**Product: microprocessor-controlled knee-ankle-foot orthosis (a worn leg brace), left leg**

**Who needs it and why**
- A chain of orthopaedic clinics that lends braces to patients, fits them in its own workshops and pays for every repair.
- Its patients can swing the leg from the hip, but can't hold the knee or lift the foot. Permanently locked braces make stairs, slopes and chairs hard for them.

**Volume and cost**
- 300 braces a year.
- Works cost of 4,000 euro or less.
- The costly parts must move to a new wearer or a changed leg.

**What it must do**
- Carry a wearer of 100 kg: hold 100 N m against bending at the knee, from straight to sitting on a chair (90 degrees).
- Let the knee bend to at least 105 degrees.
- Let the ankle move at least 8 degrees each way, and keep a limp foot level in swing.
- Support the shin at the ankle: 50 N m at every step, 100 N m at most.
- Let the fitter trim the standing angle at the ankle by at least 2 degrees each way, without new parts.
- If power fails, still carry weight, and let the wearer sit down by a hand control.

**Limits**
- Mass 2.2 kg or less for a small wearer.
- No more than 55 mm proud of the skin at the thigh, to go under trousers.
- 18 hours of use on one charge, from a 5 V supply.
- -10 to 50 °C, with sweat and rain splashes.
- Strength and safety shown to ISO 22523.

**What it must fit**
- The wearer's leg, supplied as a cast or scan.
- First wearer: ankle axis 84 mm above the floor; knee axis 409 mm above the floor and 16 mm forward of the ankle axis.

# The design

**A knee that resists but never drives**

A wearer of 100 kg whose weight falls 100 mm behind the knee bends it with 98 N m, so the 100 N m of the brief is real. These patients swing the leg themselves, so the knee only has to resist. Driving it would be costly: 100 N m at 60 degrees a second is 105 W, and the battery for 18 hours would break the mass limit.

A friction brake is the simple alternative. With two faces, a 25 mm mean radius and a friction of 0.3, it needs 100 / (2 × 0.3 × 0.025) = 6.7 kN of clamping, released at every step. A closed oil cylinder holds the same moment behind a small valve, so I choose oil.

The 55 mm limit decides the layout. A cylinder across the knee would stand out too far, so it lies along the thigh. A crank on the knee arm drives it through a link. With a 24 mm crank and a 34 mm link the lever is 19.1 mm straight, 24 mm at 60 degrees and 20 mm at 90. At the straight knee 100 N m therefore makes 5.2 kN.

In a 16 mm bore (201 mm²) that is 26 MPa. A 14 mm bore would see 34 MPa. An 18 mm bore would need only 21 MPa, but it would leave 1.5 mm of wall in a block 21 mm thick, with about 135 MPa of hoop stress. The 16 mm bore leaves 2.5 mm and 98 MPa, or 113 at the block's rated 300 bar, under half the yield of 6061-T6. Fatigue at the cross drillings isn't worked out yet.

ISO 22523 makes me ask what an overload does. A ball relief valve opens at 290 bar, so the knee yields before the pressure climbs further. The price is at deep bend, where the lever shrinks: at 105 degrees the knee holds only 81 N m (5.8 kN × 13.9 mm).

**Oil paths and the small motor**

Bending pushes oil into a spring-loaded accumulator. A check valve lets it return freely, so straightening isn't throttled. The accumulator's first spring helps the knee straight with about 0.7 N m at the end of the swing, before friction. A second one joins at about 50 degrees.

Two more valves, a motor-turned rotor and a hand-pushed spool, let the oil through to the accumulator. They lie beyond its hip end. The rotor turns 90 degrees, and a torsion spring shuts it without power. The most it needs is 17 mN m for that spring and 4 for seal and washer. A bought 8 mm gearmotor gives 0.6 mN m × 64 × 0.7 = 27 mN m. Without power the knee straightens but doesn't bend, until the wearer presses the knob that moves the spool. A needle restrictor presets how fast the knee then gives way.

Rotor and spool have no pressure seals on their working lands. They are hardened 420, ground to match their honed bores with 0.006 mm of play. The block is milled, honed, hard anodised and honed again within the coat.

**The linkage inside the case**

At the straight knee the link leans and pushes the rod sideways with 1.8 kN (5.2 × 11/32). The rod shouldn't carry that, so a bronze crosshead slides on a guide. Guide, outer knee bearing and both knee stops are one 7075 bridge, milled from a block. A tie from the bridge runs over the block and shares the piston's pull with the chassis on the other side.

The 10 mm knee pin runs in two bought PTFE-lined bushes, of which the outer sees about 3.2 kN on 10 × 4 mm, or 80 MPa. The knee arm is cut from 420 plate, milled, hardened and ground in its pin seats. A polyurethane ring on the rod softens the last 4.5 degrees of extension before the metal stop.

Cover and housing are sintered nylon. Two injection tools at perhaps 15,000 euro each would add 100 euro to every brace of the first year.

**One bar down the outer side**

A 7075 bar of 20 × 5 mm joins knee and ankle. If the calf shell took nothing, 100 N m would give 100,000 / 333 = 300 MPa. 6061 would yield at that; 7075 doesn't, but it could crack in time if every step did this. Two 4 mm dowels, 44 mm apart, pass the moment from knee arm to bar at 2.3 kN each.

**The ankle: springs, then stops**

The foot must move both ways yet stop hard. The stirrup has a rounded shoulder on each side of the pivot, and each lifts a sprung tappet in the ankle body. At the end of travel the tappet's lever is 14.3 mm, so 100 N m puts 7 kN on tappet and pivot. Balls would touch at a point. Flat tappets on shoulders of 16 mm radius touch along a 5 mm line, at roughly 1,750 MPa, so both are hardened. The lined pivot bush sees 7,000 / (10 × 5) = 140 MPa.

A stiffer spring in a tube at the rear backs up the tappet's own. Together they resist toe-down movement with 3.3 N m from neutral, against about 1 N m from a limp foot. The fitter sets the front stop with an M8 screw. The bar hangs on two steel posts 24 mm apart, which take about 4 kN each. An eccentric ring of 1.2 mm throw on the upper one trims the standing angle by 2.9 degrees each way. The inner side has only a plain hinge.

**Getting 100 N m into plastic**

The shells are 3 mm polypropylene, vacuum-formed over the wearer's leg model and routed. A carbon laminate would save mass, but it takes a lay-up per wearer and can't be reheated to ease a sore spot.

Polypropylene creeps under small fasteners. Two stirrup screws, 62 mm apart in 7 mm sleeves, would press the wall with 1.6 kN on 21 mm², or 77 MPa. So two 20 mm polypropylene keys, welded to the wall inside windows of the stirrup, take the moment at 15 MPa, and the screws only hold the wall on. At the thigh mounts and the side bar, flanged 12 mm bushes spread the load.

**Wiring and a failed sensor**

A thin force pad under heel and ball tells stance from swing. Its cable passes the knee in a loop long enough for the whole range. A rib in the plug's clamp takes a tug on the cable. A resistor at the pad's end lets the controller see a broken lead, on which it keeps the valve shut. The boards are to be varnished (not in the model yet), and splash walls part cell and main board from the open slot of the knee arm.

**Building and mending it**

The hydraulic unit is built first, set on a test pump, evacuated and filled. Knee arm and pins go on to the chassis, then the unit, crank cheek, bridge, cell and cover. The ankle joint is built on its stirrup, the calf shell follows, and module and bar join the two before the thigh shell goes on.

Ten screws in the cover and two in the end plate open the case for cell, knee encoder board and restrictor. The lined bushes, the seals and the motor are bought parts. Two things cost the clinic extra. Block and bridge are reamed together, so they are replaced as a set. New shells mean drilling out the mount's rivet and cutting two welded keys, and a leg of another shape also needs a new side bar and a new printed pad under it.

**Against the brief**

- 100 N m at the knee to 90 degrees: to be tested. The pressure is 260 bar at worst, under the relief setting, but the bridge sees an estimated 300 MPa, and the shut knee creeps by an estimated 0.3 degrees a second at 50 N m. Before release, the fatigue life of bridge, bar and block must be calculated, and thin sections thickened if it falls short.
- Knee bend: met, 120 degrees.
- Ankle travel: met, 10 degrees each way at the widest setting. Foot level: met, 3.3 N m.
- Ankle support of 50 and 100 N m: to be tested, above all tappet wear. Creep of the keys and their welds at 50 °C must be worked out first.
- Trim: met, 2.9 degrees each way.
- Power failure: to be tested, because the return spring must also turn the dead gearhead back. Near shut it has 7 mN m for that (11 - 4); if it sticks, a stiffer spring is needed.
- Mass: estimated at 1.8 to 1.9 kg, to be weighed.
- Proud of the skin: met, 45.5 mm over the plug's clamp.
- 18 hours: 3.7 Wh / 0.17 W = 21.8 hours with a new cell. At 80% capacity it is 17.4, a miss, so the cell is a service part, due at 83%. Frost takes capacity too: if too little is left at -10 °C, the cell must grow. The draw is to be tested.
- 5 V charging: met, 0.3 A through a 5 V 1 A socket.
- First wearer's axes: met, ankle at 84 mm, knee at 409 mm and 16 mm forward.
- -10 to 50 °C, splashes and ISO 22523: to be tested.
- Moving to another leg: met for the knee module and the ankle joint, with the rivet, keys and new pieces above.
- Cost: not costed, so the 4,000 euro stay open until the parts are quoted. The printed case, formed shells, stock bearings and small motor serve it.

One more weak spot is my own choice: there is no inner knee hinge, so the module's two bushes, 20 mm apart, take all side load at the knee. Each 10 N m sideways puts 0.5 kN on both; the real moment is still to be found, and an inner hinge added if they can't bear it.

design.py (build123d, millimetres) builds the pieces and their assembly, and ends with product, the parts list, where each made piece names the folder of its shop programs. Its other words: bodies: what moves as one, the first standing still; joins: how the copies of a body hold; joints: a tree, each at 0 in the pose drawn; holds_by: the pair that keeps a setting, or hand, or load; stops: copies that meet at the end of a range; loops: pins that close a linkage; followers: pushed along until they touch; springs: their two ends; cables: drawn only; order: each copy with the way it comes from, and how far; show: about six seconds of the product at work; stands: false if it is held, hung or bolted down; bends: pressed aside as the other moves; yearly: how many are made in a year; spec: the ratings, loads, sizes and flows of such a product; drives: what moves each axis; tolerances: datums, sizes and fits that matter, by piece. Part 1 of 4:

FILE: design.py
"""Microprocessor knee-ankle-foot orthosis for a left leg: hydraulic knee module, sprung ankle joint, formed shells."""
import math
from functools import cache

from build123d import *


# ---- Axes: x toward the heel, y toward the other leg, z up
ANKLE_Z, ANKLE_Y, ANKLE_RANGE = 84, -51, 10
KNEE_X, KNEE_Z, MODULE_Y = -16, 409, -73  # the knee pivot lies under the cover
KNEE_BENT, KNEE_RANGE, THIGH_DROP = 105, 120, 5

# ---- Shells. A row is one section of the leg model: keel x, z; rim x, z; keel y;
# then for the outer and the inner side (depth of the round, y at its end, y at the rim); fullness
SHELL_WALL, BOOT_WALL, PATCH_WALL = 3, 1.5, 1.5
THIGH_ROWS = [  # the walls don't close toward the front, so that the shell leaves its tool
    (25, -72, 25, 66, -2, (22, -65, -65), (58, 63, 63), 0.62),
    (130, -92, 130, 66, -2, (36, -65, -65), (58, 63, 63), 0.61),
    (235, -110, 235, 66, 0, (46, -65, -65), (56, 63, 63), 0.60)]
THIGH_TRIM = [(233, -62, 80), (205, -125, 0), (188, -125, 0), (76, -52, 0)]
THIGH_TRIM_OUT = [(40, -28, 25), (40, 29, 8), (140, 36, 200), (218, 36, 22)]
THIGH_TRIM_IN = [(41, -27, 30), (41, 46, 16), (120, 58, 200), (213, 56, 45)]
CALF_ROWS = [  # open toward the front without undercut
    (52, 95, -40, 95, 4, (48, -40, -40), (36, 50, 50), 0.50),
    (50, 135, -40, 135, 4, (48, -43, -43), (39, 50, 50), 0.45),
    (51, 165, -40, 165, 3, (47, -46, -46), (40, 50, 50), 0.40),
    (60, 235, -40, 235, 0, (54, -53, -53), (52, 50, 50), 0.54),
    (62, 245, -40, 245, 0, (56, -54, -54), (54, 50, 50), 0.54),
    (75, 295, -40, 295, 0, (68, -60, -60), (64, 52, 52), 0.55),
    (88, 365, -40, 365, 0, (81, -60, -60), (77, 52, 52), 0.50)]
CALF_TRIM = [(62, 308, 30), (100, 290, 0), (100, 128, 0), (46, 133, 0)]
CALF_TRIM_OUT = [(30, 135, 20), (14, 143, 20), (-26, 143, 8), (-26, 192, 40), (-20, 220, 80), (-21, 265, 80), (-26, 300, 80), (-26, 358, 10), (20, 358, 14)]
CALF_TRIM_IN = [(35, 134, 6.5), (33, 102, 8), (-18, 102, 10), (-30, 150, 40), (-30, 350, 12), (20, 350, 20)]
FOOT_ROWS = [
    (-145, 11.5, -185, 66, -4, (14, -45, -53.5), (15, 35, 40), 0.72),
    (-105, 5, -148, 70, -6, (13, -50, -53.5), (16, 38.5, 40), 0.76),
    (-65, 3, -109, 70, -7, (12, -53.5, -53.5), (19, 40, 40), 0.78),
    (-25, 3, -71, 76, -8, (12, -53.5, -53.5), (22, 40, 40), 0.78),
    (15, 3, -46, 86, -10, (14, -53.5, -53.5), (25, 40, 40), 0.76),
    (50, 3, -39, 91, -13, (21, -53.5, -53.5), (46, 40, 40), 0.68),
    (71, 11, -35, 94, -14, (31, -53.5, -53.5), (68, 40, 40), 0.60),
    (80, 32, -32, 97, -15, (38, -53.5, -53.5), (78, 40, 40), 0.56),
    (77, 58, -30, 101, -15, (42, -53.5, -53.5), (74, 40, 40), 0.54),
    (62, 95, -28, 112, -14, (40, -53.5, -53.5), (62, 40, 40), 0.52),
    (50, 142, -26, 142, -14, (36, -53.5, -53.5), (54, 40, 40), 0.52)]
FOOT_TRIM = [(58, 90, 0), (100, 90, 0), (100, -10, 0), (-130, -10, 0)]
FOOT_TRIM_OUT = [(-130, 17, 2), (-117, 16, 8), (-82, 42, 50), (-20, 53, 100), (15, 58, 20), (30, 65, 25), (46, 65.5, 20), (58, 69, 8)]
FOOT_TRIM_IN = [(-130, 19, 2), (-117, 19, 8), (-82, 40, 50), (-20, 50, 100), (16, 50, 20), (58, 64, 8)]
HEEL_TRIM = [(-70, -10), (60, -10), (60, 57), (15, 57, 20), (-8, 86, 2), (-31, 86, 2), (-49, 66, 20), (-70, 64)]  # from behind: y, z
BOOT_ROWS = [
    (-204, 33, -204, 60, -6, (8, -30, -24), (10, 28, 24), 0.50),
    (-145, 14.5, -145, 62, -4, (11, -35, -22), (13, 27.5, 20), 0.70),
    (-105, 8, -103, 70, -6, (11, -46, -20), (14, 34, 12), 0.74),
    (-65, 6, -68, 80, -7, (10, -47, -20), (17, 36, 12), 0.75),
    (-25, 6, -48, 92, -8, (11, -46, -23), (21, 36, 17), 0.75),
    (15, 6, -38, 104, -10, (14, -45, -27), (25, 36, 23), 0.73),
    (47, 6, -33, 114, -13, (22, -43, -29), (46, 36, 26), 0.64),
    (66, 16, -31, 120, -13, (33, -42, -30), (68, 36, 27), 0.56),
    (73, 36, -30, 125, -13, (39, -42, -30), (76, 36, 27), 0.53),
    (69, 60, -30, 130, -12, (42, -41, -30), (68, 36, 27), 0.52),
    (57, 92, -30, 134, -8, (38, -39, -30), (44, 36, 27), 0.55),
    (47, 135, -30, 138, -2, (30, -35, -30), (30, 36, 27), 0.58)]
BOOT_TRIM = [(-104, 63, 40), (-58, 74, 50), (-30, 98, 30), (-22, 128, 10), (36, 128, 24), (60, 84, 10), (100, 82, 0), (100, 0, 0), (-202, 0, 0)]
BOOT_TRIM_OUT, BOOT_TRIM_IN = [(-202, 35, 0), (-140, 18, 16)], [(-202, 35, 0), (-130, 35, 20)]
BOOT_TOE = [(110, -70), (110, 60), (-110, 60), (-207, 27, 24), (-176, -21, 60), (-95, -70)]
PATCH_TURN = -30  # the heel patch faces a little outward
PATCH_FROM, PATCH_TO, PATCH_DRAFT = 55, 90, 3  # its edge leans, so that the mould's halves don't rub
PATCH_OUTLINE = [(7, 85, 2), (-9, 68, 25), (-18, 64, 6), (-23, 55, 8), (-2, 31, 30), (28, 28, 30), (48, 38, 16), (46, 57, 15), (27, 85, 2)]
FOOT_PAD_T = 1.2
FOOT_PAD = [(48, -24, 12), (48, 2, 12), (-50, 6, 40), (-95, 22, 20), (-128, 22, 6), (-128, -34, 6), (-95, -34, 20), (-50, -24, 40)]  # under heel and ball
THIGH_SPLIT, CALF_SPLIT, FOOT_SPLIT = 0, 10, -1  # where the outer and the inner trim line meet
# The inner wall has the draft: its degrees, the way in which it opens, and where along that it keeps its y
THIGH_DRAFT, CALF_DRAFT, FOOT_DRAFT = (2.2, (0, 0, 1), 20), (2.2, (-1, 0, 0), -8.3), (2.6, (0, 0, 1), 52)

# ---- Knee module: u toward the hip, v toward the front, w outward from its back; the knee axis is the origin
CASE_WALL, SEAM, LID_TOP, LID_EDGE, CROWN = 1.6, 16, 26, 5, 30
CASE_OUTLINE = [(-34, 16, 30), (-34, -59, 37), (82, -41.5, 200), (215, -42, 0), (215, 7, 0), (160, 11, 150), (72, 34, 250)]
HUMP_FOOT = [(-28, 10, 24), (-28, -52, 31), (82, -35, 200), (156, -35.5, 12), (156, 5, 12), (72, 27, 230)]
HUMP_CROWN = [(-21, 7, 19), (-21, -37, 21), (82, -24.5, 200), (142, -25, 9), (142, 3, 9), (72, 10.5, 400)]
HUMP_LEVELS = [(0, LID_TOP - 0.5), (0.5, 28.6), (1, CROWN)]
HIP_END, KNOB_BOX_END, KNOB_BOX_V, KNOB_RAMP_FROM, KNOB_RAMP_HIGH = 186, 193, -11, 170, 1.2
COVER_SCREWS = [(-25.5, 3), (9, 17), (69, 22.5), (122, 17), (183, 4), (181, -36.5), (117, -37.7), (73, -37.5), (21, -46), (-17, -44)]
COVER_SEAT, BOSS_R, INSERT_HOLE = 23, 3.1, 3.5
RIB_V, RIB_FROM, RIB_TO, RIB_R, RIB_W = (2.5, -12, -26.5), 120, 166, 7, 23.6
BADGE_AT, BADGE_D, BADGE_T, DROP_HIGH = (46, -10), 18, 1, 1.4
KNEE_DROP = [(-8, -17, 11), (18, -6, 5), (-7, -11, 7)]
BADGE_DROP = [(*BADGE_AT, 13), (77, 2, 5), (43, -2.5, 8)]
DROP_BLEND = [(2.6, CROWN - 1.5), (0.9, CROWN + 0.1), (-0.5, CROWN + 1.1), (-1.8, CROWN + DROP_HIGH)]  # so much wider at each height
BROW, BROW_BLEND = [(4, -4), (48, 5, 200), (100, 6.5, 200), (128, 3)], [(6.5, CROWN - 1.4), (1.2, CROWN + 0.7)]  # the ridge from the knee drop to the front rib
ARM_SLOT = [(0, 0), (-12, 15.4), (-50, 16), (-50, -70), (56, -70), (46, -35)]
PLUG_AT, PLUG_TURN, PLUG_D, PLUG_LONG, PLUG_SCREW = (5, -37.5), -5, 6, 31, (7, 9.5)
OUTLET_U, OUTLET_V, OUTLET_W = 98, -42.5, 7
SOCKET_U, SOCKET_V, SOCKET_W, SOCKET_D = 23, 26.5, 8.5, 10
KNOB_AT, KNOB_D, KNOB_U = (-1.5, 13), 9, 189.8
END_SCREWS = [(v, w) for v in (-8, 5) for w in (3.5, 22)]
END_PLATE_T = 2

# ---- Knee linkage
CHASSIS_T, ARM_W, ARM_T, LINK_T, CHEEK_T, BRIDGE_W, BRIDGE_T = 3, 4, 5.8, 6, 3, 21, 3
KNEE_PIN_D, BUSH_D, BUSH_FLANGE, BUSH_SUNK, END_PLAY = 10, 12, 1, 13.2, 0.15
LINK_PIN_D, LINK_BUSH_D, LINK_PIN_GROUND, LINK_PIN_SEAT, CRANK_PIN_L = 8, 10, 7.98, 7.96, 15.8  # f7 pins for ISO 3547 bushes
CRANK_COLLAR_D, CRANK_COLLAR_T = 11, 0.5
DOWEL_D, STOP_DOWEL_D, PRESS, SLIP = 4, 5, -0.02, 0.03  # reamed holes for m6 pins
PIN_TOP, HOLDER_D, HOLDER_L, MAGNET_D, MAGNET_T = 23.7, 7, 3.7, 4, 2.5
CRANK_R, CRANK_ANGLE, LINK_L, CYL_V, CYL_W = 24, -50, 34, -23, 13.5  # the piston's lever is 19 to 24 mm from the straight knee to 90 degrees
CRANK_EYE, LINK_EYE, BRIDGE_EYE, CHEEK_POST, CHEEK_PILOT = 7.5, 7.2, 13, (1.5, -16.5), 6
CROSSHEAD_L, CROSSHEAD_T, CROSSHEAD_R, SHOE, FORK_DEEP, FORK_WIDE = 13.7, 13, 7, 8.5, 7.5, LINK_T + 0.3
FORK_CORNER = 2
RAIL_FROM, RAIL_TO, RAIL_BACK, STOP_V = 11, 30.5, -4, 5  # the extension stop
GUIDE_FROM, GUIDE_TO, GUIDE_FACE, GUIDE_BACK, GUIDE_W = 5, 66, CYL_V - SHOE - 0.05, -38.5, 10.5  # the knee arm passes under the crosshead's guide
CHASSIS_OUTLINE = [(-13, -11, 12), (12, -27, 20), (44, -39.5, 6), (68, -39.5, 4), (76, -32, 6), (174, -32, 4), (174, -13, 4), (147, -13, 6), (147, 10, 6),
                   (33, 10, 4), (29, 12.5, 4), (-13, 12.5, 12)]
HOUSING_LUGS, LUG_TOP = [((25, 9), 90), ((160, -17.5), 90)], 5.5
WEB_V = -11.7  # between cylinder and accumulator
BLOCK_SCREWS, BLOCK_DOWELS = [(72, WEB_V), (94, WEB_V), (143, -27)], [(80, WEB_V), (138, -10.5)]
BRIDGE_SCREWS, BRIDGE_DOWELS, STOP_DOWEL = [(26, 0.5), (48.5, -35), (62, -35)], [(55.2, -35)], (16, 0.5)
TIE_OUTLINE = [(16, -24, 6), (90.2, -24, 3), (90.2, -2, 3), (50, -2, 20), (32, -8.5, 20), (16, -8.5, 6)]  # it runs on past the roof's notch, beside the encoder
TIE_SCREWS = [(71.2, WEB_V), (85.8, WEB_V)]
TIE_DOWEL, TIE_DOWEL_D, TIE_DOWEL_L = (78.5, WEB_V), 6, 8  # it takes the tie's 3.3 kN; the screws only hold the tie down

# ---- Hydraulic unit
BLOCK_FROM, BLOCK_TO, BLOCK_TOP, BLOCK_BACK, BLOCK_FRONT, BARREL = 68.5, 150, 24, -36, 9.5, 10.5  # barrel: from a bore's axis to the block's side
CYL_D, CYL_END, ROD_D, ROD_L, PISTON_L, WIPER_D, WIPER_T = 16, 130.5, 8, 54.4, 6.6, 12, 3
GLAND_D, GLAND_L, GLAND_FLANGE, GLAND_THREAD = 18, 8, 1.5, 7
CYL_LEAD = [(8.5, 8.6), (8, 9.47)]  # this cone leads the piston's seal in
CUP_BORE, CUP_L, CUP_FROM = 10, 4, 2.2  # the seal slides onto an open seat, and the guide is screwed on after it
PISTON_LAND, PISTON_GUIDE_T, PISTON_GUIDE_STUB = 15.85, 2, 5  # only the bronze guide touches the bore
PISTON_GUIDE_HOLES, PISTON_GUIDE_HOLE_D = [(6.2, 0), (-6.2, 0)], 1.6
BUMPER_BORE, BUMPER_D, BUMPER_L = 7.8, 14, 6  # the last 4.5 degrees of extension squeeze it by a quarter
ACC_V, ACC_D, ACC_FROM, ACC_FLOOR, ACC_PISTON_L, ACC_STROKE, ACC_CAP_T, ACC_CAP_L = 0, 18, 31, 113.5, 7, 38.2, 2, 29
BACK_UP_T = 1  # a PTFE ring behind an O-ring keeps it out of the gap
ACC_GROOVE_D, ACC_GROOVE_FROM, ACC_SEAL_ROOM = 14.6, 1.8, 2.65
ACC_SKIRT_BORE = 16.2  # the piston's skirt lies between the springs and the whole track of the seal
ACC_RESERVE = 4  # 1 mL of oil, of which 30 degrees of cold take a quarter
CLIP_EDGE, CLIP_GROOVE, CLIP_T = 2, (19, 1.1), 1  # DIN 472, 18 mm
CHECK_AT, CHECK_D, CHECK_STEP_D, CHECK_FLOOR, CHECK_SEAT = (-25.5, 17), 8, 8.5, 131.5, 138
CHECK_GROOVE_D = 6.34
CHECK_BALL, CHECK_LIFT, CHECK_STOP_T, CHECK_POST_D = 3, 1, 1, 2.3
CHECK_PORT_D, CHECK_HOLES, CHECK_HOLE_D = 6, 4, 1.5  # the oil leaves outside the spring's coils
CHECK_LEADS = [[(4.5, 5.75), (4.25, 6.18)], [(4.25, 12), (4, 12.43)]]  # these cones lead its two O-rings in
RELIEF_AT, RELIEF_D, RELIEF_SEAT, SEAT_D, RELIEF_BALL = (-16.5, 11.5), 5, 133, 1.5, 4  # 51 N on the seat: it opens at 290 bar
RELIEF_THREAD, RELIEF_PITCH, RELIEF_MOUTH = (7, 8.3), 0.5, (8, 4.5)  # diameter, depth; a turn of the adjuster is 37 bar, and it has two each way
ADJUSTER_TIP, ADJUSTER_NECK, ADJUSTER_SEAL, ADJUSTER_HEAD, ADJUSTER_BORE = -7.3, -4.8, -2.8, 3.2, 4.8
VALVE_AT, VALVE_D, ROTOR_TIP, ROTOR_BORE, STEM_D = (-5, 16.5), 6, 120, 3.2, 3
ROTOR_SLOT, ROTOR_COLLAR, ROTOR_FLAT, STOP_PIN = (1.1, 3), (9, 1.5), 2.5, (1.5, 12)
CHAMBER, ROTOR_GLAND, ROTOR_WASHER, STEM_SEAL_D = (11, 15), (12, 6.4), (3.2, 7, 0.5), 4.7  # the return spring's room and its lid: diameter, depth
ROTOR_GLAND_GROOVE_D, ROTOR_GLAND_GROOVE_FROM, ROTOR_GLAND_SEAL_ROOM = 10.34, -4.2, 1.3
RETURN_WIRE, RETURN_R, RETURN_PITCH, RETURN_TURNS, RETURN_START, RETURN_BEND, RETURN_LEG = 0.5, 3.3, 0.68, 7 + 210 / 360, 108, 0.75, 1.15
LEG_SLOT, RETURN_PRELOAD = 3.1, 160  # wound up so many degrees, it puts 11 mN m on the shut rotor and 17 on the open one
LAP = 0.006  # rotor and spool are ground to match their honed bores with this play; at 50 N m the shut knee creeps 0.3 degrees a second
BORE_COAT, HONING = 80, 0.04  # the four running bores take 80 um of hard anodising at so much under size; honed to size, they keep 20 um of it
BALANCE_U, PORT_U, PORT_D = 127.2, 130.4, 2.2  # a groove takes the pressure all round rotor and spool, so that it doesn't press them sideways
NOTCH_U, NOTCH_ANGLE, NOTCH_WIDE, NOTCH_DEEP = 130, 24, 0.4, 0.2  # from 17 to 38 degrees of the rotor, two notches meter 0 to 0.16 mm2
NEEDLE_D, NEEDLE_SEAT, NEEDLE_SEAT_D, NEEDLE_TIP = 5, 11, 2, 12.2
# The seat's sharp edge covers half of a short port in the needle's hollow nose, so that cold oil flows nearly as warm oil does:
# 10 N m bend the knee at 33 degrees a second, at -10 C at 26; 50 N m at 80
NEEDLE_PORT_D, NEEDLE_BORE = 0.4, (0.8, 1.8)
SPOOL_AT, SPOOL_D, SPOOL_BORE_L, SPOOL_FLOOR, SPOOL_DRAIN, SPOOL_TRAVEL, SPOOL_SPARE = (3, 8.7), 5, 30, 114.5, 2.8, 3, 0.4
HIGH_U, HIGH_W, LOW_U, LOW_W, GALLERY_D = 129.5, 9.2, 140, 15, 3.3  # the cross drillings on the cylinder's and the accumulator's side
RISER_D, EXPANDER_D, EXPANDER_L, SEAL_T, PORT_THREAD = 3, 4, 4, 1, 6.1
HEAD_T, HEAD_SCREWS = 2.5, [(-7, 6.5), (5.7, 16), (-13.3, 20.8)]
MOTOR_D, MOTOR_L, OIL_BAR = 8, 30, 300
FILTER_D, FILTER_T = 8, 0.2

# ---- Electrics
CELL_AT, CELL_SIZE, CELL_PAD_T = (71.5, 15.3), (80, 6, 20), 0.5
PARTITION_T, PARTITION_FROM, BULKHEAD_U, PARTITION_GAP = 1, 29.5, 90.5, 0.3  # walls that keep splashes from the cell and the main board
BOARD_W, BOARD_T, BOARD_SCREWS = 7.5, 1.0, [(154.5, -36), (180.5, -9)]
BOARD_OUTLINE = [(151, -39.3, 1), (176.5, -39.3, 1), (176.5, -32, 1.5), (183.8, -32, 1), (183.8, -0.5, 1), (155, -0.5, 1), (155, -22.5, 1.5), (151, -22.5, 1)]
SENSOR_W, SENSOR_T, SENSOR_SCREWS, SENSOR_LEAD = 25.6, 0.8, [(13.5, 0), (23, -1.5)], (30, 0)
SENSOR_OUTLINE = [(-6, -7, 2), (32, -7, 1), (32, 6, 1), (-6, 6, 2)]
SOCKETS = {"motor": (180.6, -17.8), "angle": (172.6, -13.4), "cell": (165, -13.4), "panel": (158.3, -15.2), "foot": (154.2, -27.5)}
BEEPER_AT, SOUND_HOLE_D = (170.5, -5.7), 4
KEY_U, KEY_SIZE, KEY_SUNK, KEY_RIM = 61, (20, 11, 0.6), 1, (1.5, 0.5)  # the key lies in a well with a raised rim, out of the way of a knock

# ---- Mounts on the thigh shell
MOUNT_T, MOUNT_GRIP = 5, 3.3
CONE_AT, CONE_TOP, CONE_R = (197, -26), 11.5, (13.5, 9.5)
UPPER_RIVET, UPPER_SCREWS = (189, -55), [(135, -26), (169, -27), (169, -18)]
LOWER_SCREWS, LOWER_SHELL_SCREWS, SCREW_PAD_T = [(87, -26), (102, -26), (102, -9)], [(90, -12), (95, -37)], 3
SHELL_BUSH_D, SHELL_FLANGE, FOOT_BUSH_D = 12, (16, 0.8), 7  # bushes spread each screw's load in the shell
FOOT_BUSH_L = 2.9  # shorter than the wall is thick, so that the screws' broad heads nip it

# ---- Knee arm (from the knee axis, as the shank stands) and side bar
ARM_FRONT, ARM_REAR, ARM_END = 3, 28, -118
BAR_T, BAR_BEND = 5, 42.5
BAR_PATH = [(-55.5, 101.2), (-55.5, 144.5, BAR_BEND), (-51.21, 162, BAR_BEND), (-59.31, 243, BAR_BEND), (-74.5, 283, BAR_BEND), (-74.5, 347)]
BAR_WIDTHS = [(101.2, 16), (110, 16), (134, 24), (140, 24), (160, 20), (252, 20), (290, 27), (347, 27)]  # it swells round the cam
BAR_SCREWS, BAR_DOWELS = [(x, z) for x in (-7.5, 7.5) for z in (297, 319, 341)], [(0, 297), (0, 341)]  # the dowels take the knee's moment
ARM_SCREWS, ARM_DOWELS = [[(x - KNEE_X, z - KNEE_Z) for x, z in places] for places in (BAR_SCREWS, BAR_DOWELS)]
BAR_SHELL_Z, FLANGE_RIDE = (173, 233), 0.2  # a bush's flange rides so high on the start of the shell's round
CUFF_SCREWS, CUFF_SUNK, CUFF_SUNK_D = [(0, 308), (0, 330)], 2.5, 8  # level with the calf strap, they take its 420 N straight into the bar
CUFF_PAD_ROWS = [(243, 10, -56.4), (276, 12, -69), (291, 13, -72), (347, 13, -72), (356, 13, -64)]  # z, half width, y of the face
CUFF_LEDGE, CUFF_RAMP = 3, (30, 24)
CUFF_PAD_TRIM = [(-15, 250), (13, 250, 6), (29, 288, 40), (28, 346, 8), (14, 357), (-15, 357)]  # the ramp ends in a blunt edge
CUFF_LAND, CUFF_RELIEF = [(-15, 300), (8, 300), (8, 338), (-15, 338)], 0.4  # the pad bears on the shell's skimmed seat and clears its formed face
ARM_CLIP_AT, ARM_SUNK, POCKET_DEEP = (13, -101), 4.6, 1.5
ARM_WINDOW = [(-3, -43, 2.2), (-2, -60, 2.2), (3, -60, 2.2), (14, -43, 2.2)]
ARM_POCKETS = [
    [(9, -61, 1.7), (12, -66.2, 1.7), (16, -62.6, 3), (20.6, -67, 1.7), (24, -43, 1.7), (19.5, -43, 1.7)],
    [(10.8, -73.5, 1.7), (24, -89, 1.7), (24, -72, 1.7), (19.6, -71.4, 1.7), (16, -73.4, 3), (12.8, -70.6, 1.7)],
    [(7.5, -77, 1.7), (6.5, -85.8, 1.7), (12.7, -85.8, 4), (12.7, -94.2, 4), (6.5, -94.2, 1.7), (6.5, -97.8, 1.7), (18, -97.8, 1.7),
     (18, -87, 3), (11, -77, 1.7)],
    [(19, -95, 1.7), (19, -107.5, 1.7), (25, -107.5, 1.7), (25, -95, 1.7)]]

# ---- Ankle joint: x toward the heel, y up, z outward; the ankle axis is the origin
# 100 N m on the front stop put 7 kN on tappet and pivot, and 3.9 kN on the bar's posts
ANKLE_T, STIRRUP_T, ANKLE_SLOT, ANKLE_SLOT_TOP, ANKLE_PIN_D, ANKLE_BUSH_D = 14, 5, 5.3, 9, 10, 12
PIVOT_SEAT, PIVOT_WASHER, PIVOT_PLAY = (13, 1.5), (5.3, 12, 1), 0.1  # the screw clamps the washer on the pin's end, so much clear of the fork
CHANNEL_X, CHANNEL_LEAN, CHANNEL_TOP, TOWER_SIDE, TOWER_TOP, TOWER_ROOT, ANKLE_BEVEL = 13.3, 11, 34, 9.5, 55, 1.6, 1.8
TOWER_STEP = (38, 2)  # from this height the inner face stands back from the leg
CHANNEL_D, CHANNEL_FLOOR, CHANNEL_THREAD = 6.8, -2.7, 11.5  # a tappet rests on the floor while the other works, which halves its spring's stroke
SHOULDER_R, TAPPET_FOOT, TAPPET_TOP, TAPPET_STEM, TAPPET_LIFT = 16, -2.5, 22.4, 4.3, 2.3  # flat tappets on the stirrup's rounded shoulders
SHOULDER_IN = 1.3  # so far inside the tappet's axis, the contact crosses it at half the travel
BAR_SCREW_Y, CAM_Y, CAM_D, CAM_THROW, CAM_HEAD, CAM_FLATS = 24, 48, 12.2, 1.2, (17, 2.5), 15
POST_D, POST_L, POST_SEAT, POST_SUNK, POST_PLAY = 8, 11.8, (12, 1.5), 7, 0.07  # two steel posts, not the screws in them, take the bar's load into the body
BAR_POCKET = [(-8.4, 16.8, 2.2), (8.4, 16.8, 2.2), (8.4, 26, 10), (20, 62), (-20, 62), (-8.4, 26, 10)]
POCKET_RELIEFS, RELIEF_HOLE = [(-7.2, 17.5), (7.2, 17.5)], 3
TUBE_D, TUBE_FROM, TUBE_TO, TUBE_FLATS, TUBE_HEX_L = 16, 48, 88, 14, 4
CAP_T, CAP_PINS, CAP_PIN_D = 3.5, [(5.3, 0), (-5.3, 0)], 1.6
SPRING_FOOT, REAR_PIN_L = 9.5, 30
SPIGOT_END, TUBE_FLOOR = TAPPET_TOP + TAPPET_LIFT, TAPPET_TOP + REAR_PIN_L  # the booster's preload holds the foot level
COLLAR_SCREW, COLLAR_BORE, COLLAR_SLIT, COLLAR_L = (-6.4, 43), 8.03, 1, 12.7  # the tube has one turn of setting above the collar
STIRRUP_SCREWS, INSTEP_SCREW, INNER_STIRRUP_SCREW = [(-21, 18), (40, 28)], (4, 33), (-18, 28)
STIRRUP_HEAD, STIRRUP_NECK = 17, 22
STIRRUP_FOOT = [(-STIRRUP_NECK / 2, -37.5, 6), (-47.5, -37.5, 13), (-47.5, -60, 13), (-24, -72, 6), (10, -68, 20), (47, -62, 6), (43, -25.5, 13), (24, -25.5, 13),
                (STIRRUP_NECK / 2, -38, 4)]
# A shell that is draped over its stirrup grips it by the edges; here two keys, welded to the wall in the stirrup's windows, take that load
STIRRUP_KEYS, STIRRUP_KEY_D = [(-34, 33), (30, 45)], 20
TICK_FROM, TICKS = 18.5, [(angle, 21.5 if angle else 24) for angle in range(-20, 21, 10)]
INNER_STIRRUP_Y, STIRRUP_BEND, INNER_BAR_Y, INNER_BAR_SCREWS = 43, 30, 47, (122, 150)
INNER_T, INNER_PIN_D, INNER_BUSH_D = 3, 8, 10

# ---- Straps. A path is the middle line round rolls (x, y, radius)
STRAP_W, STRAP_T, TAB_T, NARROW_W, NARROW_T, WIRE_D, LOOP_HIGH = 38, 2, 1, 25, 1.5, 3, 17
THIGH_STRAPS = [(63, 35), (167, 40)]  # u, and v of the loop's upper bar
LOOP_Y, LOOP_BEND, LOOP_MORE = -70.3, 4.5, 8
THIGH_STRAP_PATH = [(66.54, -28, 0), (62.27, 17, 6), (26, -146, 170), (LOOP_Y + 0.6, 0.7, -3.02), (26, -146, -172.2), (56, 25.4, 0)]
STRAP_RIVET_V, WIDE_TAB, NARROW_TAB, TAB_END, TAB_ROUND = -16, 23, 16, 8, 12  # a tab's length from its fold to its rivet
PAD_PATH, PAD_W, PAD_T = [(28, 21, 0), (26, -146, 167), (-56, -0.5, 0)], 44, 4
INSTEP_SLOPE, INSTEP_LOOP = 42, (-58.8, 16)
INSTEP_PATH = [(45.7, -8, 0), (17, 36, 30), (20, 67, 9.5), (-29, 67, 9.5), (-53, 43, 4.3), (-58.8, 33.2, -2.27), (-53, 44, -6.2), (-29, 67, -11.2), (14, 78.2, 0)]
CALF_STRAP_Z, CALF_RIVET_X, CALF_LOOP, LOW_LOOP = 322, -18, (-35, 57.3), (-36, 55.3, 184)
CALF_STRAP_PATH = [(-9, -59, 0), (-26, -26, -33), (-14, 6, -45), (CALF_LOOP[0] - 0.6, CALF_LOOP[1] + 1.05, 3.02), (-14, 6, 47.2), (-61.2, -12, 0)]
LOW_STRAP_PATH = [(-9, 0.75, 0), (-26, 24.75, -24), (-8, 42.75, -42), (-36, 104.4, 3.3), (-8, 42.75, 43.7), (-51.7, 37, 0)]
FLAP_PATH, FLAP_Z, FLAP_T = [(-23.5, -57.25, 0), (-26, -26, -31.25), (-14, 6, -43.25), (-2, 49.25, 0)], (272, 352), 1.5
CABLE_D, CALF_CLIP_AT = 3.6, (25, 234)

# ---- Coil springs: wire, outside, active coils, free length; the second-stage (kick) spring joins at about 50 degrees of bend
SPRINGS = {"swing": (1.7, 15.8, 14, 89), "kick": (1.5, 11.2, 13, 51), "check": (0.2, 2.9, 6, 4.4), "relief": (0.9, 4.6, 10, 18.1), "spool": (0.5, 4.6, 6, 12),
           "ankle": (1, 6.5, 9, 19.8), "booster": (2.5, 12.5, 6, 30.5)}


# ---- What follows from the sizes
def turn(point, angle):
    c, s = math.cos(math.radians(angle)), math.sin(math.radians(angle))
    return (point[0] * c - point[1] * s, point[0] * s + point[1] * c, *point[2:])


def wrist_u(arm_turn):
    """Where the crosshead's pin lies when the knee arm is turned so far against the module."""
    u, v = turn((CRANK_R, 0), CRANK_ANGLE + arm_turn)
    return u + math.sqrt(LINK_L ** 2 - (v - CYL_V) ** 2)


def acc_fill(bent):
    """How far the oil has lifted the accumulator's piston at a knee angle."""
    return ACC_RESERVE + (wrist_u(STRAIGHT + bent) - wrist_u(STRAIGHT)) * (CYL_D / ACC_D) ** 2


STRAIGHT = THIGH_DROP - KNEE_BENT
FOLDED = STRAIGHT + KNEE_RANGE
CRANK_AT = turn((CRANK_R, 0), CRANK_ANGLE)
WRIST_U = wrist_u(THIGH_DROP)
ACC_FILL = acc_fill(KNEE_BENT)
CHEEK_W = BRIDGE_W - BUSH_FLANGE - END_PLAY - CHEEK_T
BAR_BACK, PIVOT_SPAN = BAR_PATH[-1][0] + BAR_T / 2, ANKLE_T - 2 * PIVOT_SEAT[1]
POSTS = [(0, BAR_SCREW_Y, -ANKLE_T / 2), (0, CAM_Y, TOWER_STEP[1] - ANKLE_T / 2)]
CYLINDER, ACCUMULATOR = (CYL_V, CYL_W), (ACC_V, CYL_W)
PISTON_THREAD = PISTON_GUIDE_STUB + 1.2
ACC_CAP_U = ACC_FROM + CLIP_EDGE + CLIP_T
ACC_LEADS = [[(CLIP_GROOVE[0] / 2, deep), (ACC_D / 2, deep + 0.87)] for deep in (0, CLIP_EDGE + CLIP_GROOVE[1])]  # they lead the O-ring in, and out of the groove
CHECK_BALL_U, RELIEF_BALL_U, RELIEF_SPRING_U = CHECK_SEAT - 1.02, RELIEF_SEAT + 1.86, RELIEF_SEAT + 3.3
CHECK_HOLES_AT = [turn(((CHECK_PORT_D - CHECK_HOLE_D) / 2, 0), 360 * k / CHECK_HOLES) for k in range(CHECK_HOLES)]
FITTED = {"swing": round(ACC_FLOOR - ACC_CAP_U - ACC_CAP_T - ACC_PISTON_L - ACC_FILL, 2), "check": 3.65, "relief": 14.2, "spool": 8.5,
          "ankle": SPIGOT_END - SPRING_FOOT, "booster": 26.6}
FITTED["kick"] = FITTED["swing"]
SPOOL_FOOT, SPOOL_TOP = SPOOL_FLOOR + FITTED["spool"] - BLOCK_TO, 7
STOP_PIN_AT, STOP_PIN_U = tuple(c - ROTOR_FLAT - STOP_PIN[0] / 2 for c in VALVE_AT), BLOCK_TO - ROTOR_GLAND[1] - STOP_PIN[1] - 0.1
COLLAR_TOP = 0.1 - CHAMBER[1] + ROTOR_COLLAR[1]


# ---- Helpers
def corners(points, close):
    """A polyline through (x, y) or (x, y, corner radius)."""
    radii = [p[2] if len(p) > 2 else 0 for p in points]
    with BuildLine() as line:
        if any(radii):
            FilletPolyline([tuple(p[:2]) for p in points], radius=radii if close else radii[1:-1], close=close)
        else:
            Polyline([p[:2] for p in points], close=close)
    return line.wire()


def filled(wire, plane):
    face = Face(wire)
    return plane * (face if face.normal_at().Z > 0 else -face)


def contour(points, plane=Plane.XY):
    return filled(corners(points, True), plane)


def level(z):
    return Plane.XY.offset(z)


def wrapped(rolls, close=False):
    """A taut line round rolls (x, y, r): r > 0 turns left, r < 0 right, 0 is a point."""
    runs, edges = [], []
    for a, b in zip(rolls, rolls[1:] + rolls[:close]):
        span = Vector(b[0] - a[0], b[1] - a[1])
        way = span.normalized().rotate(Axis.Z, -math.degrees(math.asin((b[2] - a[2]) / span.length)))
        right = Vector(way.Y, -way.X)
        runs.append((Vector(a[:2]) + right * a[2], Vector(b[:2]) + right * b[2], way))
    for k, (start, end, way) in enumerate(runs):
        edges.append(Edge.make_line(start, end))
        onward = runs[(k + 1) % len(runs)][0]
        if (close or k + 1 < len(runs)) and (onward - end).length > 1e-6:
            edges.append(Edge.make_tangent_arc(end, way, onward))
    return edges


def lobes(rolls, plane=Plane.XY):
    return filled(Wire(wrapped(rolls, True)), plane)


def moved_out(points, by, close=False):
    """A counter-clockwise polygon with each side moved outward."""
    points, out = [Vector(p) for p in points], []
    for k, p in enumerate(points):
        before = (p - points[k - 1] if k or close else points[1] - p).normalized()
        after = (points[(k + 1) % len(points)] - p).normalized() if close or k + 1 < len(points) else before
        mitre = (before + after) / (1 + before.dot(after))
        out.append(p + Vector(mitre.Y, -mitre.X) * by)
    return out


def grown(points, by):
    """A counter-clockwise outline with corner radii, moved outward."""
    spots = [Vector(p[:2]) for p in points]
    bends = [(p - spots[k - 1]).cross(spots[(k + 1) % len(spots)] - p).Z for k, p in enumerate(spots)]
    return [(q.X, q.Y, p[2] and p[2] + math.copysign(1, bend) * by) for p, q, bend in zip(points, moved_out(spots, by, True), bends)]


def even(rows, count):
    """Rows at even steps along the keel, on curves that never overshoot the given ones."""
    flat = [(*r[:5], *r[5], *r[6], r[7]) for r in rows]
    steps = [math.dist(a[:2], b[:2]) for a, b in zip(flat, flat[1:])]
    rates = [[(v - u) / h for u, v in zip(a, b)] for a, b, h in zip(flat, flat[1:], steps)]
    slopes = [rates[0], *([2 * p * q / (p + q) if p * q > 0 else 0 for p, q in zip(a, b)] for a, b in zip(rates, rates[1:])), rates[-1]]
    out = []
    for i in range(count):
        s, k = i * sum(steps) / (count - 1), 0
        while k < len(steps) - 1 and s > steps[k]:
            s, k = s - steps[k], k + 1
        t, h = s / steps[k], steps[k]
        out.append([(1 + 2 * t) * (1 - t) ** 2 * a + t * (1 - t) ** 2 * h * p + t * t * (3 - 2 * t) * b + t * t * (t - 1) * h * q
                    for a, b, p, q in zip(flat[k], flat[k + 1], slopes[k], slopes[k + 1])])
    return out


def leg_curves(row, rates, by, draft):
    """One U-shaped section, grown outward: side, round, round, side."""
    kx, kz, rx, rz, mid, *sides, full = row
    keel, up = Vector(kx, 0, kz), Vector(rx - kx, 0, rz - kz)
    high, up, halves = up.length, up.normalized(), []
    for way, (deep, y, rim) in ((-1, sides[:3]), (1, sides[3:])):
        flare = way * max(way * (rim - y), 0) / (high - deep)
        rise, foot = 0.7 * (high - deep), y - flare * deep
        halves.append([(rim, high), (y + flare * rise, deep + rise), (y, deep), (y - flare * deep * full, deep * (1 - full)), (mid + (foot - mid) * full, 0)])
    poles = [*halves[0], (mid, 0), *halves[1][::-1]]
    keel_way, widening = Vector(rates[0], 0, rates[1]), [rates[6]] * 5 + [rates[4]] + [rates[9]] * 5
    moved = moved_out(poles, by)
    for k, anchor in ((3, 2), (4, 5), (6, 5), (7, 8)):  # a fuller round keeps the wall's thickness in the corner
        moved[k] += (moved[k] - moved[anchor]).normalized() * by / 4
    for k, (p, q) in enumerate(zip(poles, moved)):
        rise = (q.Y - p[1]) / keel_way.cross(up).length
        poles[k] = keel + (0, q.X + widening[k] * rise * keel_way.dot(up), 0) + up * (p[1] + rise)
    if draft:
        angle, opens, neutral = draft
        poles[7:] = [p + (0, math.tan(math.radians(angle)) * (p.dot(Vector(opens)) - neutral), 0) for p in poles[7:]]
    return [Edge.make_bezier(*poles[a:b]) for a, b in ((0, 3), (2, 6), (5, 9), (8, 11))]


def leg_loft(rows, outer, inner=None, draft=None):
    """The leg model grown by outer; with inner, only the layer between the two."""
    rows, wires = even(rows, 2 * len(rows) + 2), []
    for k, row in enumerate(rows):
        a, b = rows[max(k - 1, 0)], rows[min(k + 1, len(rows) - 1)]
        rates = [(v - u) / math.dist(a[:2], b[:2]) for u, v in zip(a, b)]
        out = leg_curves(row, rates, outer, draft)
        if inner is None:
            wires.append(Wire([*out, Edge.make_line(out[-1] @ 1, out[0] @ 0)]))
        else:
            back = leg_curves(row, rates, inner, draft)
            wires.append(Wire([*out, Edge.make_line(out[-1] @ 1, back[-1] @ 1), *back[::-1], Edge.make_line(back[0] @ 0, out[0] @ 0)]))
    return Solid.make_loft(wires)


def trim_body(outer_side, inner_side, split):
    """What stays of a shell: one trim line for each side of the leg."""
    with BuildPart() as keep:
        extrude(contour(outer_side, Plane.XZ.offset(-split)), amount=100)
        extrude(contour(inner_side, Plane.XZ.offset(-split)), amount=-100)
    return keep.part


def band(edges, thick, plane):
    """The section of a bent strip round its middle line."""
    sides = []
    for by in (thick / 2, -thick / 2):
        spots = [[e @ t + (e % t).cross(Vector(0, 0, by)) for t in (0, 0.5, 1)] for e in edges]
        sides.append([Edge.make_line(p[0], p[2]) if e.geom_type == GeomType.LINE else Edge.make_three_point_arc(*p) for e, p in zip(edges, spots)])
    right, left = sides
    return filled(Wire([*right, Edge.make_line(right[-1] @ 1, left[-1] @ 1), *left[::-1], Edge.make_line(left[0] @ 0, right[0] @ 0)]), plane)


def disc(at, d, z):
    return filled(Wire.make_circle(d / 2), Plane((*at, z)))


def hole(at, way, d, deep, sunk=0):
    """Cuts a hole into the piece that is being built; sunk is the diameter of its countersink."""
    mouth = Plane(at, z_dir=way)
    add(Solid.make_cylinder(d / 2, deep, mouth), mode=Mode.SUBTRACT)
    if sunk:
        add(Solid.make_cone(sunk / 2, d / 2, (sunk - d) / 2, mouth), mode=Mode.SUBTRACT)


def tapped(at, way, d, deep):
    """A blind thread, drilled three pitches deeper."""
    hole(at, way, d, deep)
    hole(at, way, d - PITCH[d], deep + 3 * PITCH[d])


def turned(profile):
    """A piece revolved about z from its half section (r, z)."""
    with BuildPart() as piece:
        revolve(contour(profile, Plane.XZ), Axis.Z)
    return piece.part


def groove(r, root, start, wide):
    return [(r, start), (root, start), (root, start + wide), (r, start + wide)]


PITCH = {2: 0.4, 2.5: 0.45, 3: 0.5, 4: 0.7, 5: 0.8, 6: 1, 8: 1.25}
UP, DOWN, HIPWARD, KNEEWARD, INWARD, OUTWARD = (0, 0, 1), (0, 0, -1), (1, 0, 0), (-1, 0, 0), (0, 1, 0), (0, -1, 0)
M3_SUNK, M5_SUNK, NUT_HOLE, LEAD_IN = 6.72, 11.2, 5.6, 0.6

THIGH_OUT, THIGH_IN, CALF_OUT, CALF_IN, CUFF_IN, FOOT_OUT = -68, 66, -63, 53, 55, -56.5  # y of the shells' flat outer faces
CUFF_BUSH_L = CALF_OUT + SHELL_WALL - BAR_BACK
SCREW_SEAT_Y = CALF_IN + (4 - CALF_DRAFT[2]) * math.tan(math.radians(CALF_DRAFT[0]))

# ---- Frames
THIGH = Pos(KNEE_X, 0, KNEE_Z) * Rot(0, THIGH_DROP, 0)
MODULE = THIGH * Pos(0, MODULE_Y, 0) * Rot(90, 0, 0)
ARM = Pos(KNEE_X, MODULE_Y, KNEE_Z) * Rot(90, 0, 0)
ANKLE = Pos(0, ANKLE_Y, ANKLE_Z) * Rot(90, 0, 0)
INNER_STIRRUP = Pos(0, INNER_STIRRUP_Y + INNER_T, ANKLE_Z) * Rot(90, 0, 0)
FLIP = Rot(180, 0, 0)
BAR_LEAN = math.degrees(math.atan(0.1))


def along(u, at):
    """In the module, z toward the hip."""
    return MODULE * Pos(u, *at) * Rot(0, 90, 0)


def channel(side, s):
    """In the ankle body, z up the rear (1) or front (-1) spring channel."""
    return Pos(side * CHANNEL_X, 0, 0) * Rot(0, 0, -side * CHANNEL_LEAN) * Rot(-90, 0, 0) * Pos(0, 0, s)


def facing(x, y, z, side):
    """z toward the outer (-1) or inner (1) side of the leg."""
    return Pos(x, y, z) * Rot(-90 * side, 0, 0)


def leaning(draft, y):
    """Leans what sits on a shell's inner wall with its draft."""
    angle, opens, neutral = draft
    pivot = Vector(opens) * neutral + (0, y, 0)
    return Pos(pivot) * Rot(*Vector(opens).cross(Vector(INWARD)) * angle) * Pos(-pivot)


def on_wall(draft, y, x, z, out=0):
    return leaning(draft, y) * facing(x, y + out, z, 1)


def on_foot(at, out):
    return on_wall(FOOT_DRAFT, INNER_STIRRUP_Y, *at, out)


def on_bar(z):
    """On the outer face of the side bar, where it lies along the calf."""
    return Pos(0, -51.03 - 0.1 * (z - 135), z) * Rot(90 + BAR_LEAN, 0, 0)


def in_calf(z):
    """On the calf shell's inner face, behind the side bar."""
    return on_bar(z) * Pos(0, 0, -BAR_T - SHELL_WALL - FLANGE_RIDE) * FLIP


def low_rivet():
    return on_bar(BAR_SHELL_Z[0]) * Pos(CALF_RIVET_X, 0, -BAR_T)


@cache
def on_calf():
    """On the calf shell, under its cable clip."""
    hits = leg_loft(CALF_ROWS, SHELL_WALL).find_intersection_points(Axis((CALF_CLIP_AT[0], -100, CALF_CLIP_AT[1]), INWARD))
    point, normal = min(hits, key=lambda hit: hit[0].Y)
    return Plane(point, x_dir=Vector(UP).cross(normal), z_dir=normal).location * Rot(0, 0, -42)


def into(place, d, lift=1):
    plane = Plane(place)
    return plane.origin + plane.z_dir * lift, -plane.z_dir, d


def thigh_holes():
    outer = [*[(*at, SHELL_BUSH_D + 0.1) for at in (CONE_AT, UPPER_RIVET, *LOWER_SHELL_SCREWS)],
             *[(u, v - LOOP_HIGH - WIDE_TAB, 4.2) for u, v in THIGH_STRAPS]]
    return ([((u, THIGH_OUT, v), INWARD, d) for u, v, d in outer]
            + [into(on_wall(THIGH_DRAFT, THIGH_IN, u, v + STRAP_RIVET_V), 4.2, 0) for u, v in THIGH_STRAPS])


def calf_holes():
    return [*[into(on_bar(z), SHELL_BUSH_D + 0.1, -BAR_T) for z in BAR_SHELL_Z], *[((x, CALF_OUT, z), INWARD, SHELL_BUSH_D + 0.1) for x, z in CUFF_SCREWS],
            into(low_rivet(), 4.2, 0), into(on_calf(), NUT_HOLE, 0),
            *[((0, CALF_IN, z), OUTWARD, 4.5) for z in INNER_BAR_SCREWS], ((CALF_RIVET_X, CALF_OUT, CALF_STRAP_Z), INWARD, 4.2),
            into(on_wall(CALF_DRAFT, CUFF_IN, CALF_LOOP[0] + LOOP_HIGH + WIDE_TAB, CALF_STRAP_Z), 4.2, 0),
            into(on_wall(CALF_DRAFT, CALF_IN, LOW_LOOP[0] + LOOP_HIGH + NARROW_TAB, LOW_LOOP[2]), 4.2, 0)]


def foot_holes():
    return ([((x, FOOT_OUT, z), INWARD, FOOT_BUSH_D + 0.1) for x, z in (*STIRRUP_SCREWS, INSTEP_SCREW)]
            + [into(on_foot(at, 0), NUT_HOLE, 0) for at in (INSTEP_SCREW, INNER_STIRRUP_SCREW)])

# ---- Shells
def formed_shell(rows, outer_trim, inner_trim, split, holes, draft):
    with BuildPart() as shell:
        add(leg_loft(rows, SHELL_WALL, 0, draft))
        add(trim_body(outer_trim, inner_trim, split), mode=Mode.INTERSECT)
        for at, way, d in holes:
            hole(Vector(at) - Vector(way) * 2, way, d, SHELL_WALL + 5)
    return shell.part


def make_thigh_shell():
    return formed_shell(THIGH_ROWS, THIGH_TRIM + THIGH_TRIM_OUT, THIGH_TRIM + THIGH_TRIM_IN, THIGH_SPLIT, thigh_holes(), THIGH_DRAFT)


def make_calf_shell():
    return formed_shell(CALF_ROWS, CALF_TRIM + CALF_TRIM_OUT, CALF_TRIM + CALF_TRIM_IN, CALF_SPLIT, calf_holes(), CALF_DRAFT)


def make_foot_shell():
    with BuildPart() as shell:
        add(formed_shell(FOOT_ROWS, FOOT_TRIM + FOOT_TRIM_OUT, FOOT_TRIM + FOOT_TRIM_IN, FOOT_SPLIT, foot_holes(), FOOT_DRAFT))
        extrude(contour(HEEL_TRIM, Plane.YZ), amount=150, both=True, mode=Mode.INTERSECT)
    return shell.part


def make_inner_boot():
    # Its flaps close over the instep and would lock a forming tool, so it is moulded as a closed skin and cut open
    with BuildPart() as boot:
        add(leg_loft(BOOT_ROWS, BOOT_WALL, 0))
        add(trim_body(BOOT_TRIM + BOOT_TRIM_OUT, BOOT_TRIM + BOOT_TRIM_IN, FOOT_SPLIT), mode=Mode.INTERSECT)
        extrude(contour(BOOT_TOE), amount=150, mode=Mode.INTERSECT)
    return boot.part


def patch_prism():
    plane, lean = Plane.YZ.rotated((0, 0, PATCH_TURN)), (PATCH_TO - PATCH_FROM) / 2 * math.tan(math.radians(PATCH_DRAFT))
    with BuildPart() as prism:
        loft([contour(grown(PATCH_OUTLINE, by), plane.offset(at)) for by, at in ((lean, PATCH_FROM), (-lean, PATCH_TO))], ruled=True)
    return prism.part


def make_heel_patch():
    with BuildPart() as patch:
        add(leg_loft(FOOT_ROWS, SHELL_WALL + PATCH_WALL, SHELL_WALL, FOOT_DRAFT))
        add(patch_prism(), mode=Mode.INTERSECT)
    return patch.part


# ---- Straps
def strip(path, thick, wide, holes=()):
    """A strip along a path in the XY plane; holes are (x, y, way, d)."""
    with BuildPart() as piece:
        extrude(band(wrapped(path), thick, level(-wide / 2)), amount=wide)
        for x, y, way, d in holes:
            hole(Vector(x, y) - Vector(way) * 3, way, d, 6)
    return piece.part


def tab_path(long):
    return [(-long - TAB_END, -1.8, 0), (0, 0, 1.8), (-9, 5.25, -6), (-long - TAB_END, -0.75, 0)]


def make_thigh_strap():
    return strip(THIGH_STRAP_PATH, STRAP_T, STRAP_W, [(67, STRAP_RIVET_V, HIPWARD, 4.2)])


def make_strap_pad():
    return strip(PAD_PATH, PAD_T, PAD_W)


def make_calf_strap():
    return strip(CALF_STRAP_PATH, STRAP_T, STRAP_W, [(CALF_RIVET_X, CALF_STRAP_PATH[0][1], INWARD, 4.2)])


def make_low_strap():
    return strip(LOW_STRAP_PATH, NARROW_T, NARROW_W, [(CALF_RIVET_X, LOW_STRAP_PATH[0][1], INWARD, 4.2)])


def make_instep_strap():
    return strip(INSTEP_PATH, NARROW_T, NARROW_W, [(INSTEP_PATH[0][0], 0, HIPWARD, 4.2)])


def make_shin_flap():
    return strip(FLAP_PATH, FLAP_T, FLAP_Z[1] - FLAP_Z[0])


def make_wide_tab():
    return strip(tab_path(WIDE_TAB), TAB_T, STRAP_W, [(-WIDE_TAB, -1, INWARD, 4.2)])


def make_narrow_tab():
    half, end = NARROW_W / 2, -NARROW_TAB - TAB_END
    with BuildPart() as tab:
        add(strip(tab_path(NARROW_TAB), TAB_T, NARROW_W, [(-NARROW_TAB, -1, INWARD, 5)]))
        extrude(contour([(5, -half), (5, half), (end, half, TAB_ROUND), (end, -half, TAB_ROUND)], Plane.XZ), amount=5, both=True, mode=Mode.INTERSECT)
    return tab.part


def make_loop(strap):
    half = (strap + LOOP_MORE) / 2
    path = Plane.XZ * corners([(0, half, LOOP_BEND), (LOOP_HIGH, half, LOOP_BEND), (LOOP_HIGH, -half, LOOP_BEND), (0, -half, LOOP_BEND)], True)
    with BuildPart() as loop:
        sweep(filled(Wire.make_circle(WIRE_D / 2), Plane(path @ 0, z_dir=path % 0)), path)
    return loop.part


# ---- Knee module: case
def hip_cut(inset):
    return contour([(HIP_END - inset, -60), (240, -60), (240, 30), (KNOB_BOX_END - inset, 30), (KNOB_BOX_END - inset, KNOB_BOX_V + inset),
                    (HIP_END - inset, KNOB_BOX_V + inset)], level(-1))


@cache
def case_body(inset):
    """The case's outside, or with a wall as inset the room in it."""
    with BuildPart() as case:
        extrude(contour(grown(CASE_OUTLINE, -inset), level(inset)), amount=LID_TOP - 2 * inset)
        fillet([e for e in case.edges().group_by(Axis.Z)[-1] if e.center().X < KNOB_BOX_END], LID_EDGE - inset)
        blend = lambda f: [[a + (b - a) * f for a, b in zip(foot, crown)] for foot, crown in zip(HUMP_FOOT, HUMP_CROWN)]
        loft([contour(grown(blend(f), -inset / 4), level(w - inset)) for f, w in HUMP_LEVELS])
        r = RIB_R - inset
        for v in RIB_V:
            rib = contour([(RIB_FROM, 0), (RIB_TO - inset, 0), (RIB_TO - inset, r, r - 0.5), (RIB_FROM + 14, r, 60), (RIB_FROM, r - 1.5)], Plane((0, v, RIB_W)))
            add(Solid.revolve(rib, 360, Axis((0, v, RIB_W), HIPWARD)).split(level(LID_TOP - inset - 0.7)))
        extrude(hip_cut(inset), amount=40, mode=Mode.SUBTRACT)
    return case.part


def end_features(screws):
    """Bosses for the end plate's screws, and the window for the knob."""
    for v, w in screws:
        add(Solid.make_cylinder(2.4, 6.5, Plane((KNOB_BOX_END, v, w), z_dir=KNEEWARD)))
        hole((KNOB_BOX_END, v, w), KNEEWARD, 1.7, 5.5)
    extrude(knob_finger(0.5, Plane.YZ.offset(KNOB_BOX_END)), amount=KNOB_U - SPOOL_TRAVEL - KNOB_BOX_END, mode=Mode.SUBTRACT)


def knob_finger(play, plane):
    return lobes([(*KNOB_AT, KNOB_D / 2 + play), (*SPOOL_AT, 2.5 + play)], plane)


def plug_place():
    return Pos(*PLUG_AT, CROWN) * Rot(0, 0, PLUG_TURN)


def key_place():
    """The key's face in the case's front wall, z outward."""
    rim = corners(CASE_OUTLINE, True)
    at = rim.closest_points(Vertex(KEY_U, 30, 0))[0]
    run = rim.tangent_at(at)
    run *= math.copysign(1, run.X)
    return Plane(at + (0, 0, SEAM / 2), x_dir=run, z_dir=Vector(UP).cross(run)).offset(-KEY_SUNK).location


def partitions(low, high):
    """The splash walls between two heights: along the cell, and across the case round the block."""
    front, back = ACC_V + BARREL + PARTITION_GAP, CYL_V - BARREL - PARTITION_GAP
    inner, end, cell_end = PARTITION_FROM + PARTITION_T, BULKHEAD_U + PARTITION_T, CELL_AT[0] + CELL_SIZE[0] / 2 + 1
    with BuildPart() as walls:
        extrude(contour([(PARTITION_FROM, 40), (PARTITION_FROM, front), (BULKHEAD_U, front), (BULKHEAD_U, -50), (end, -50), (end, front), (cell_end, front),
                         (cell_end, front + PARTITION_T), (inner, front + PARTITION_T), (inner, 40)], level(low)), amount=high - low)
        extrude(contour([(0, back), (BLOCK_TO, back), (BLOCK_TO, front), (0, front)]), amount=BLOCK_TOP + PARTITION_GAP, mode=Mode.SUBTRACT)
        add(case_body(CASE_WALL / 2), mode=Mode.INTERSECT)
        with Locations((BULKHEAD_U, 0, BLOCK_TOP), (PARTITION_FROM, 20.5, SEAM - 1.8)):
            Box(4, 1.6, 3.6, mode=Mode.SUBTRACT)  # for the encoder's and the socket's lead
    return walls.part


def make_cover():
    top, clamp_screw = CROWN + DROP_HIGH, (plug_place() * Pos(*PLUG_SCREW)).position
    with BuildPart() as cover:
        add(case_body(0))
        split(bisect_by=level(SEAM))
        for drop in (KNEE_DROP, BADGE_DROP):
            loft([lobes([(u, v, r + more) for u, v, r in drop], level(w)) for more, w in DROP_BLEND], ruled=True)
        loft([band(corners(BROW, False).order_edges(), wide, level(w)) for wide, w in BROW_BLEND], ruled=True)
        loft([contour([(KNOB_BOX_V, LID_TOP - 1.5), (6.8, LID_TOP - 1.5), (4, LID_TOP + rise, 3), (KNOB_BOX_V, LID_TOP + rise, 1)], Plane.YZ.offset(u))
              for u, rise in ((KNOB_RAMP_FROM, -0.1), (KNOB_BOX_END, KNOB_RAMP_HIGH))], ruled=True)
        seat = contour([(0, -4.5, 2), (11, -4.5, 2), (11, 13.5, 3), (3, 13.5, 3)], Plane(plug_place()))
        extrude(seat, amount=-3.4)
        extrude(seat, amount=2, mode=Mode.SUBTRACT)
        add(case_body(CASE_WALL) - [Solid.make_cylinder(BOSS_R + 0.2, 20, Plane((*at, SEAM - 1))) for at in COVER_SCREWS], mode=Mode.SUBTRACT)
        add(partitions(SEAM, CROWN))
        hole((*BADGE_AT, top), DOWN, BADGE_D + 0.4, 0.7)
        extrude(disc(tuple(clamp_screw)[:2], 2 * BOSS_R, CROWN - 1), amount=-4)
        hole(clamp_screw, DOWN, INSERT_HOLE, 5)
        add([Pos(*at) * turned([(0, SEAM - 1), (1.55, SEAM - 1), (1.55, COVER_SEAT), (2.5, COVER_SEAT), (2.5, top), (0, top)]) for at in COVER_SCREWS],
            mode=Mode.SUBTRACT)
        end_features([s for s in END_SCREWS if s[1] > SEAM])
    return cover.part
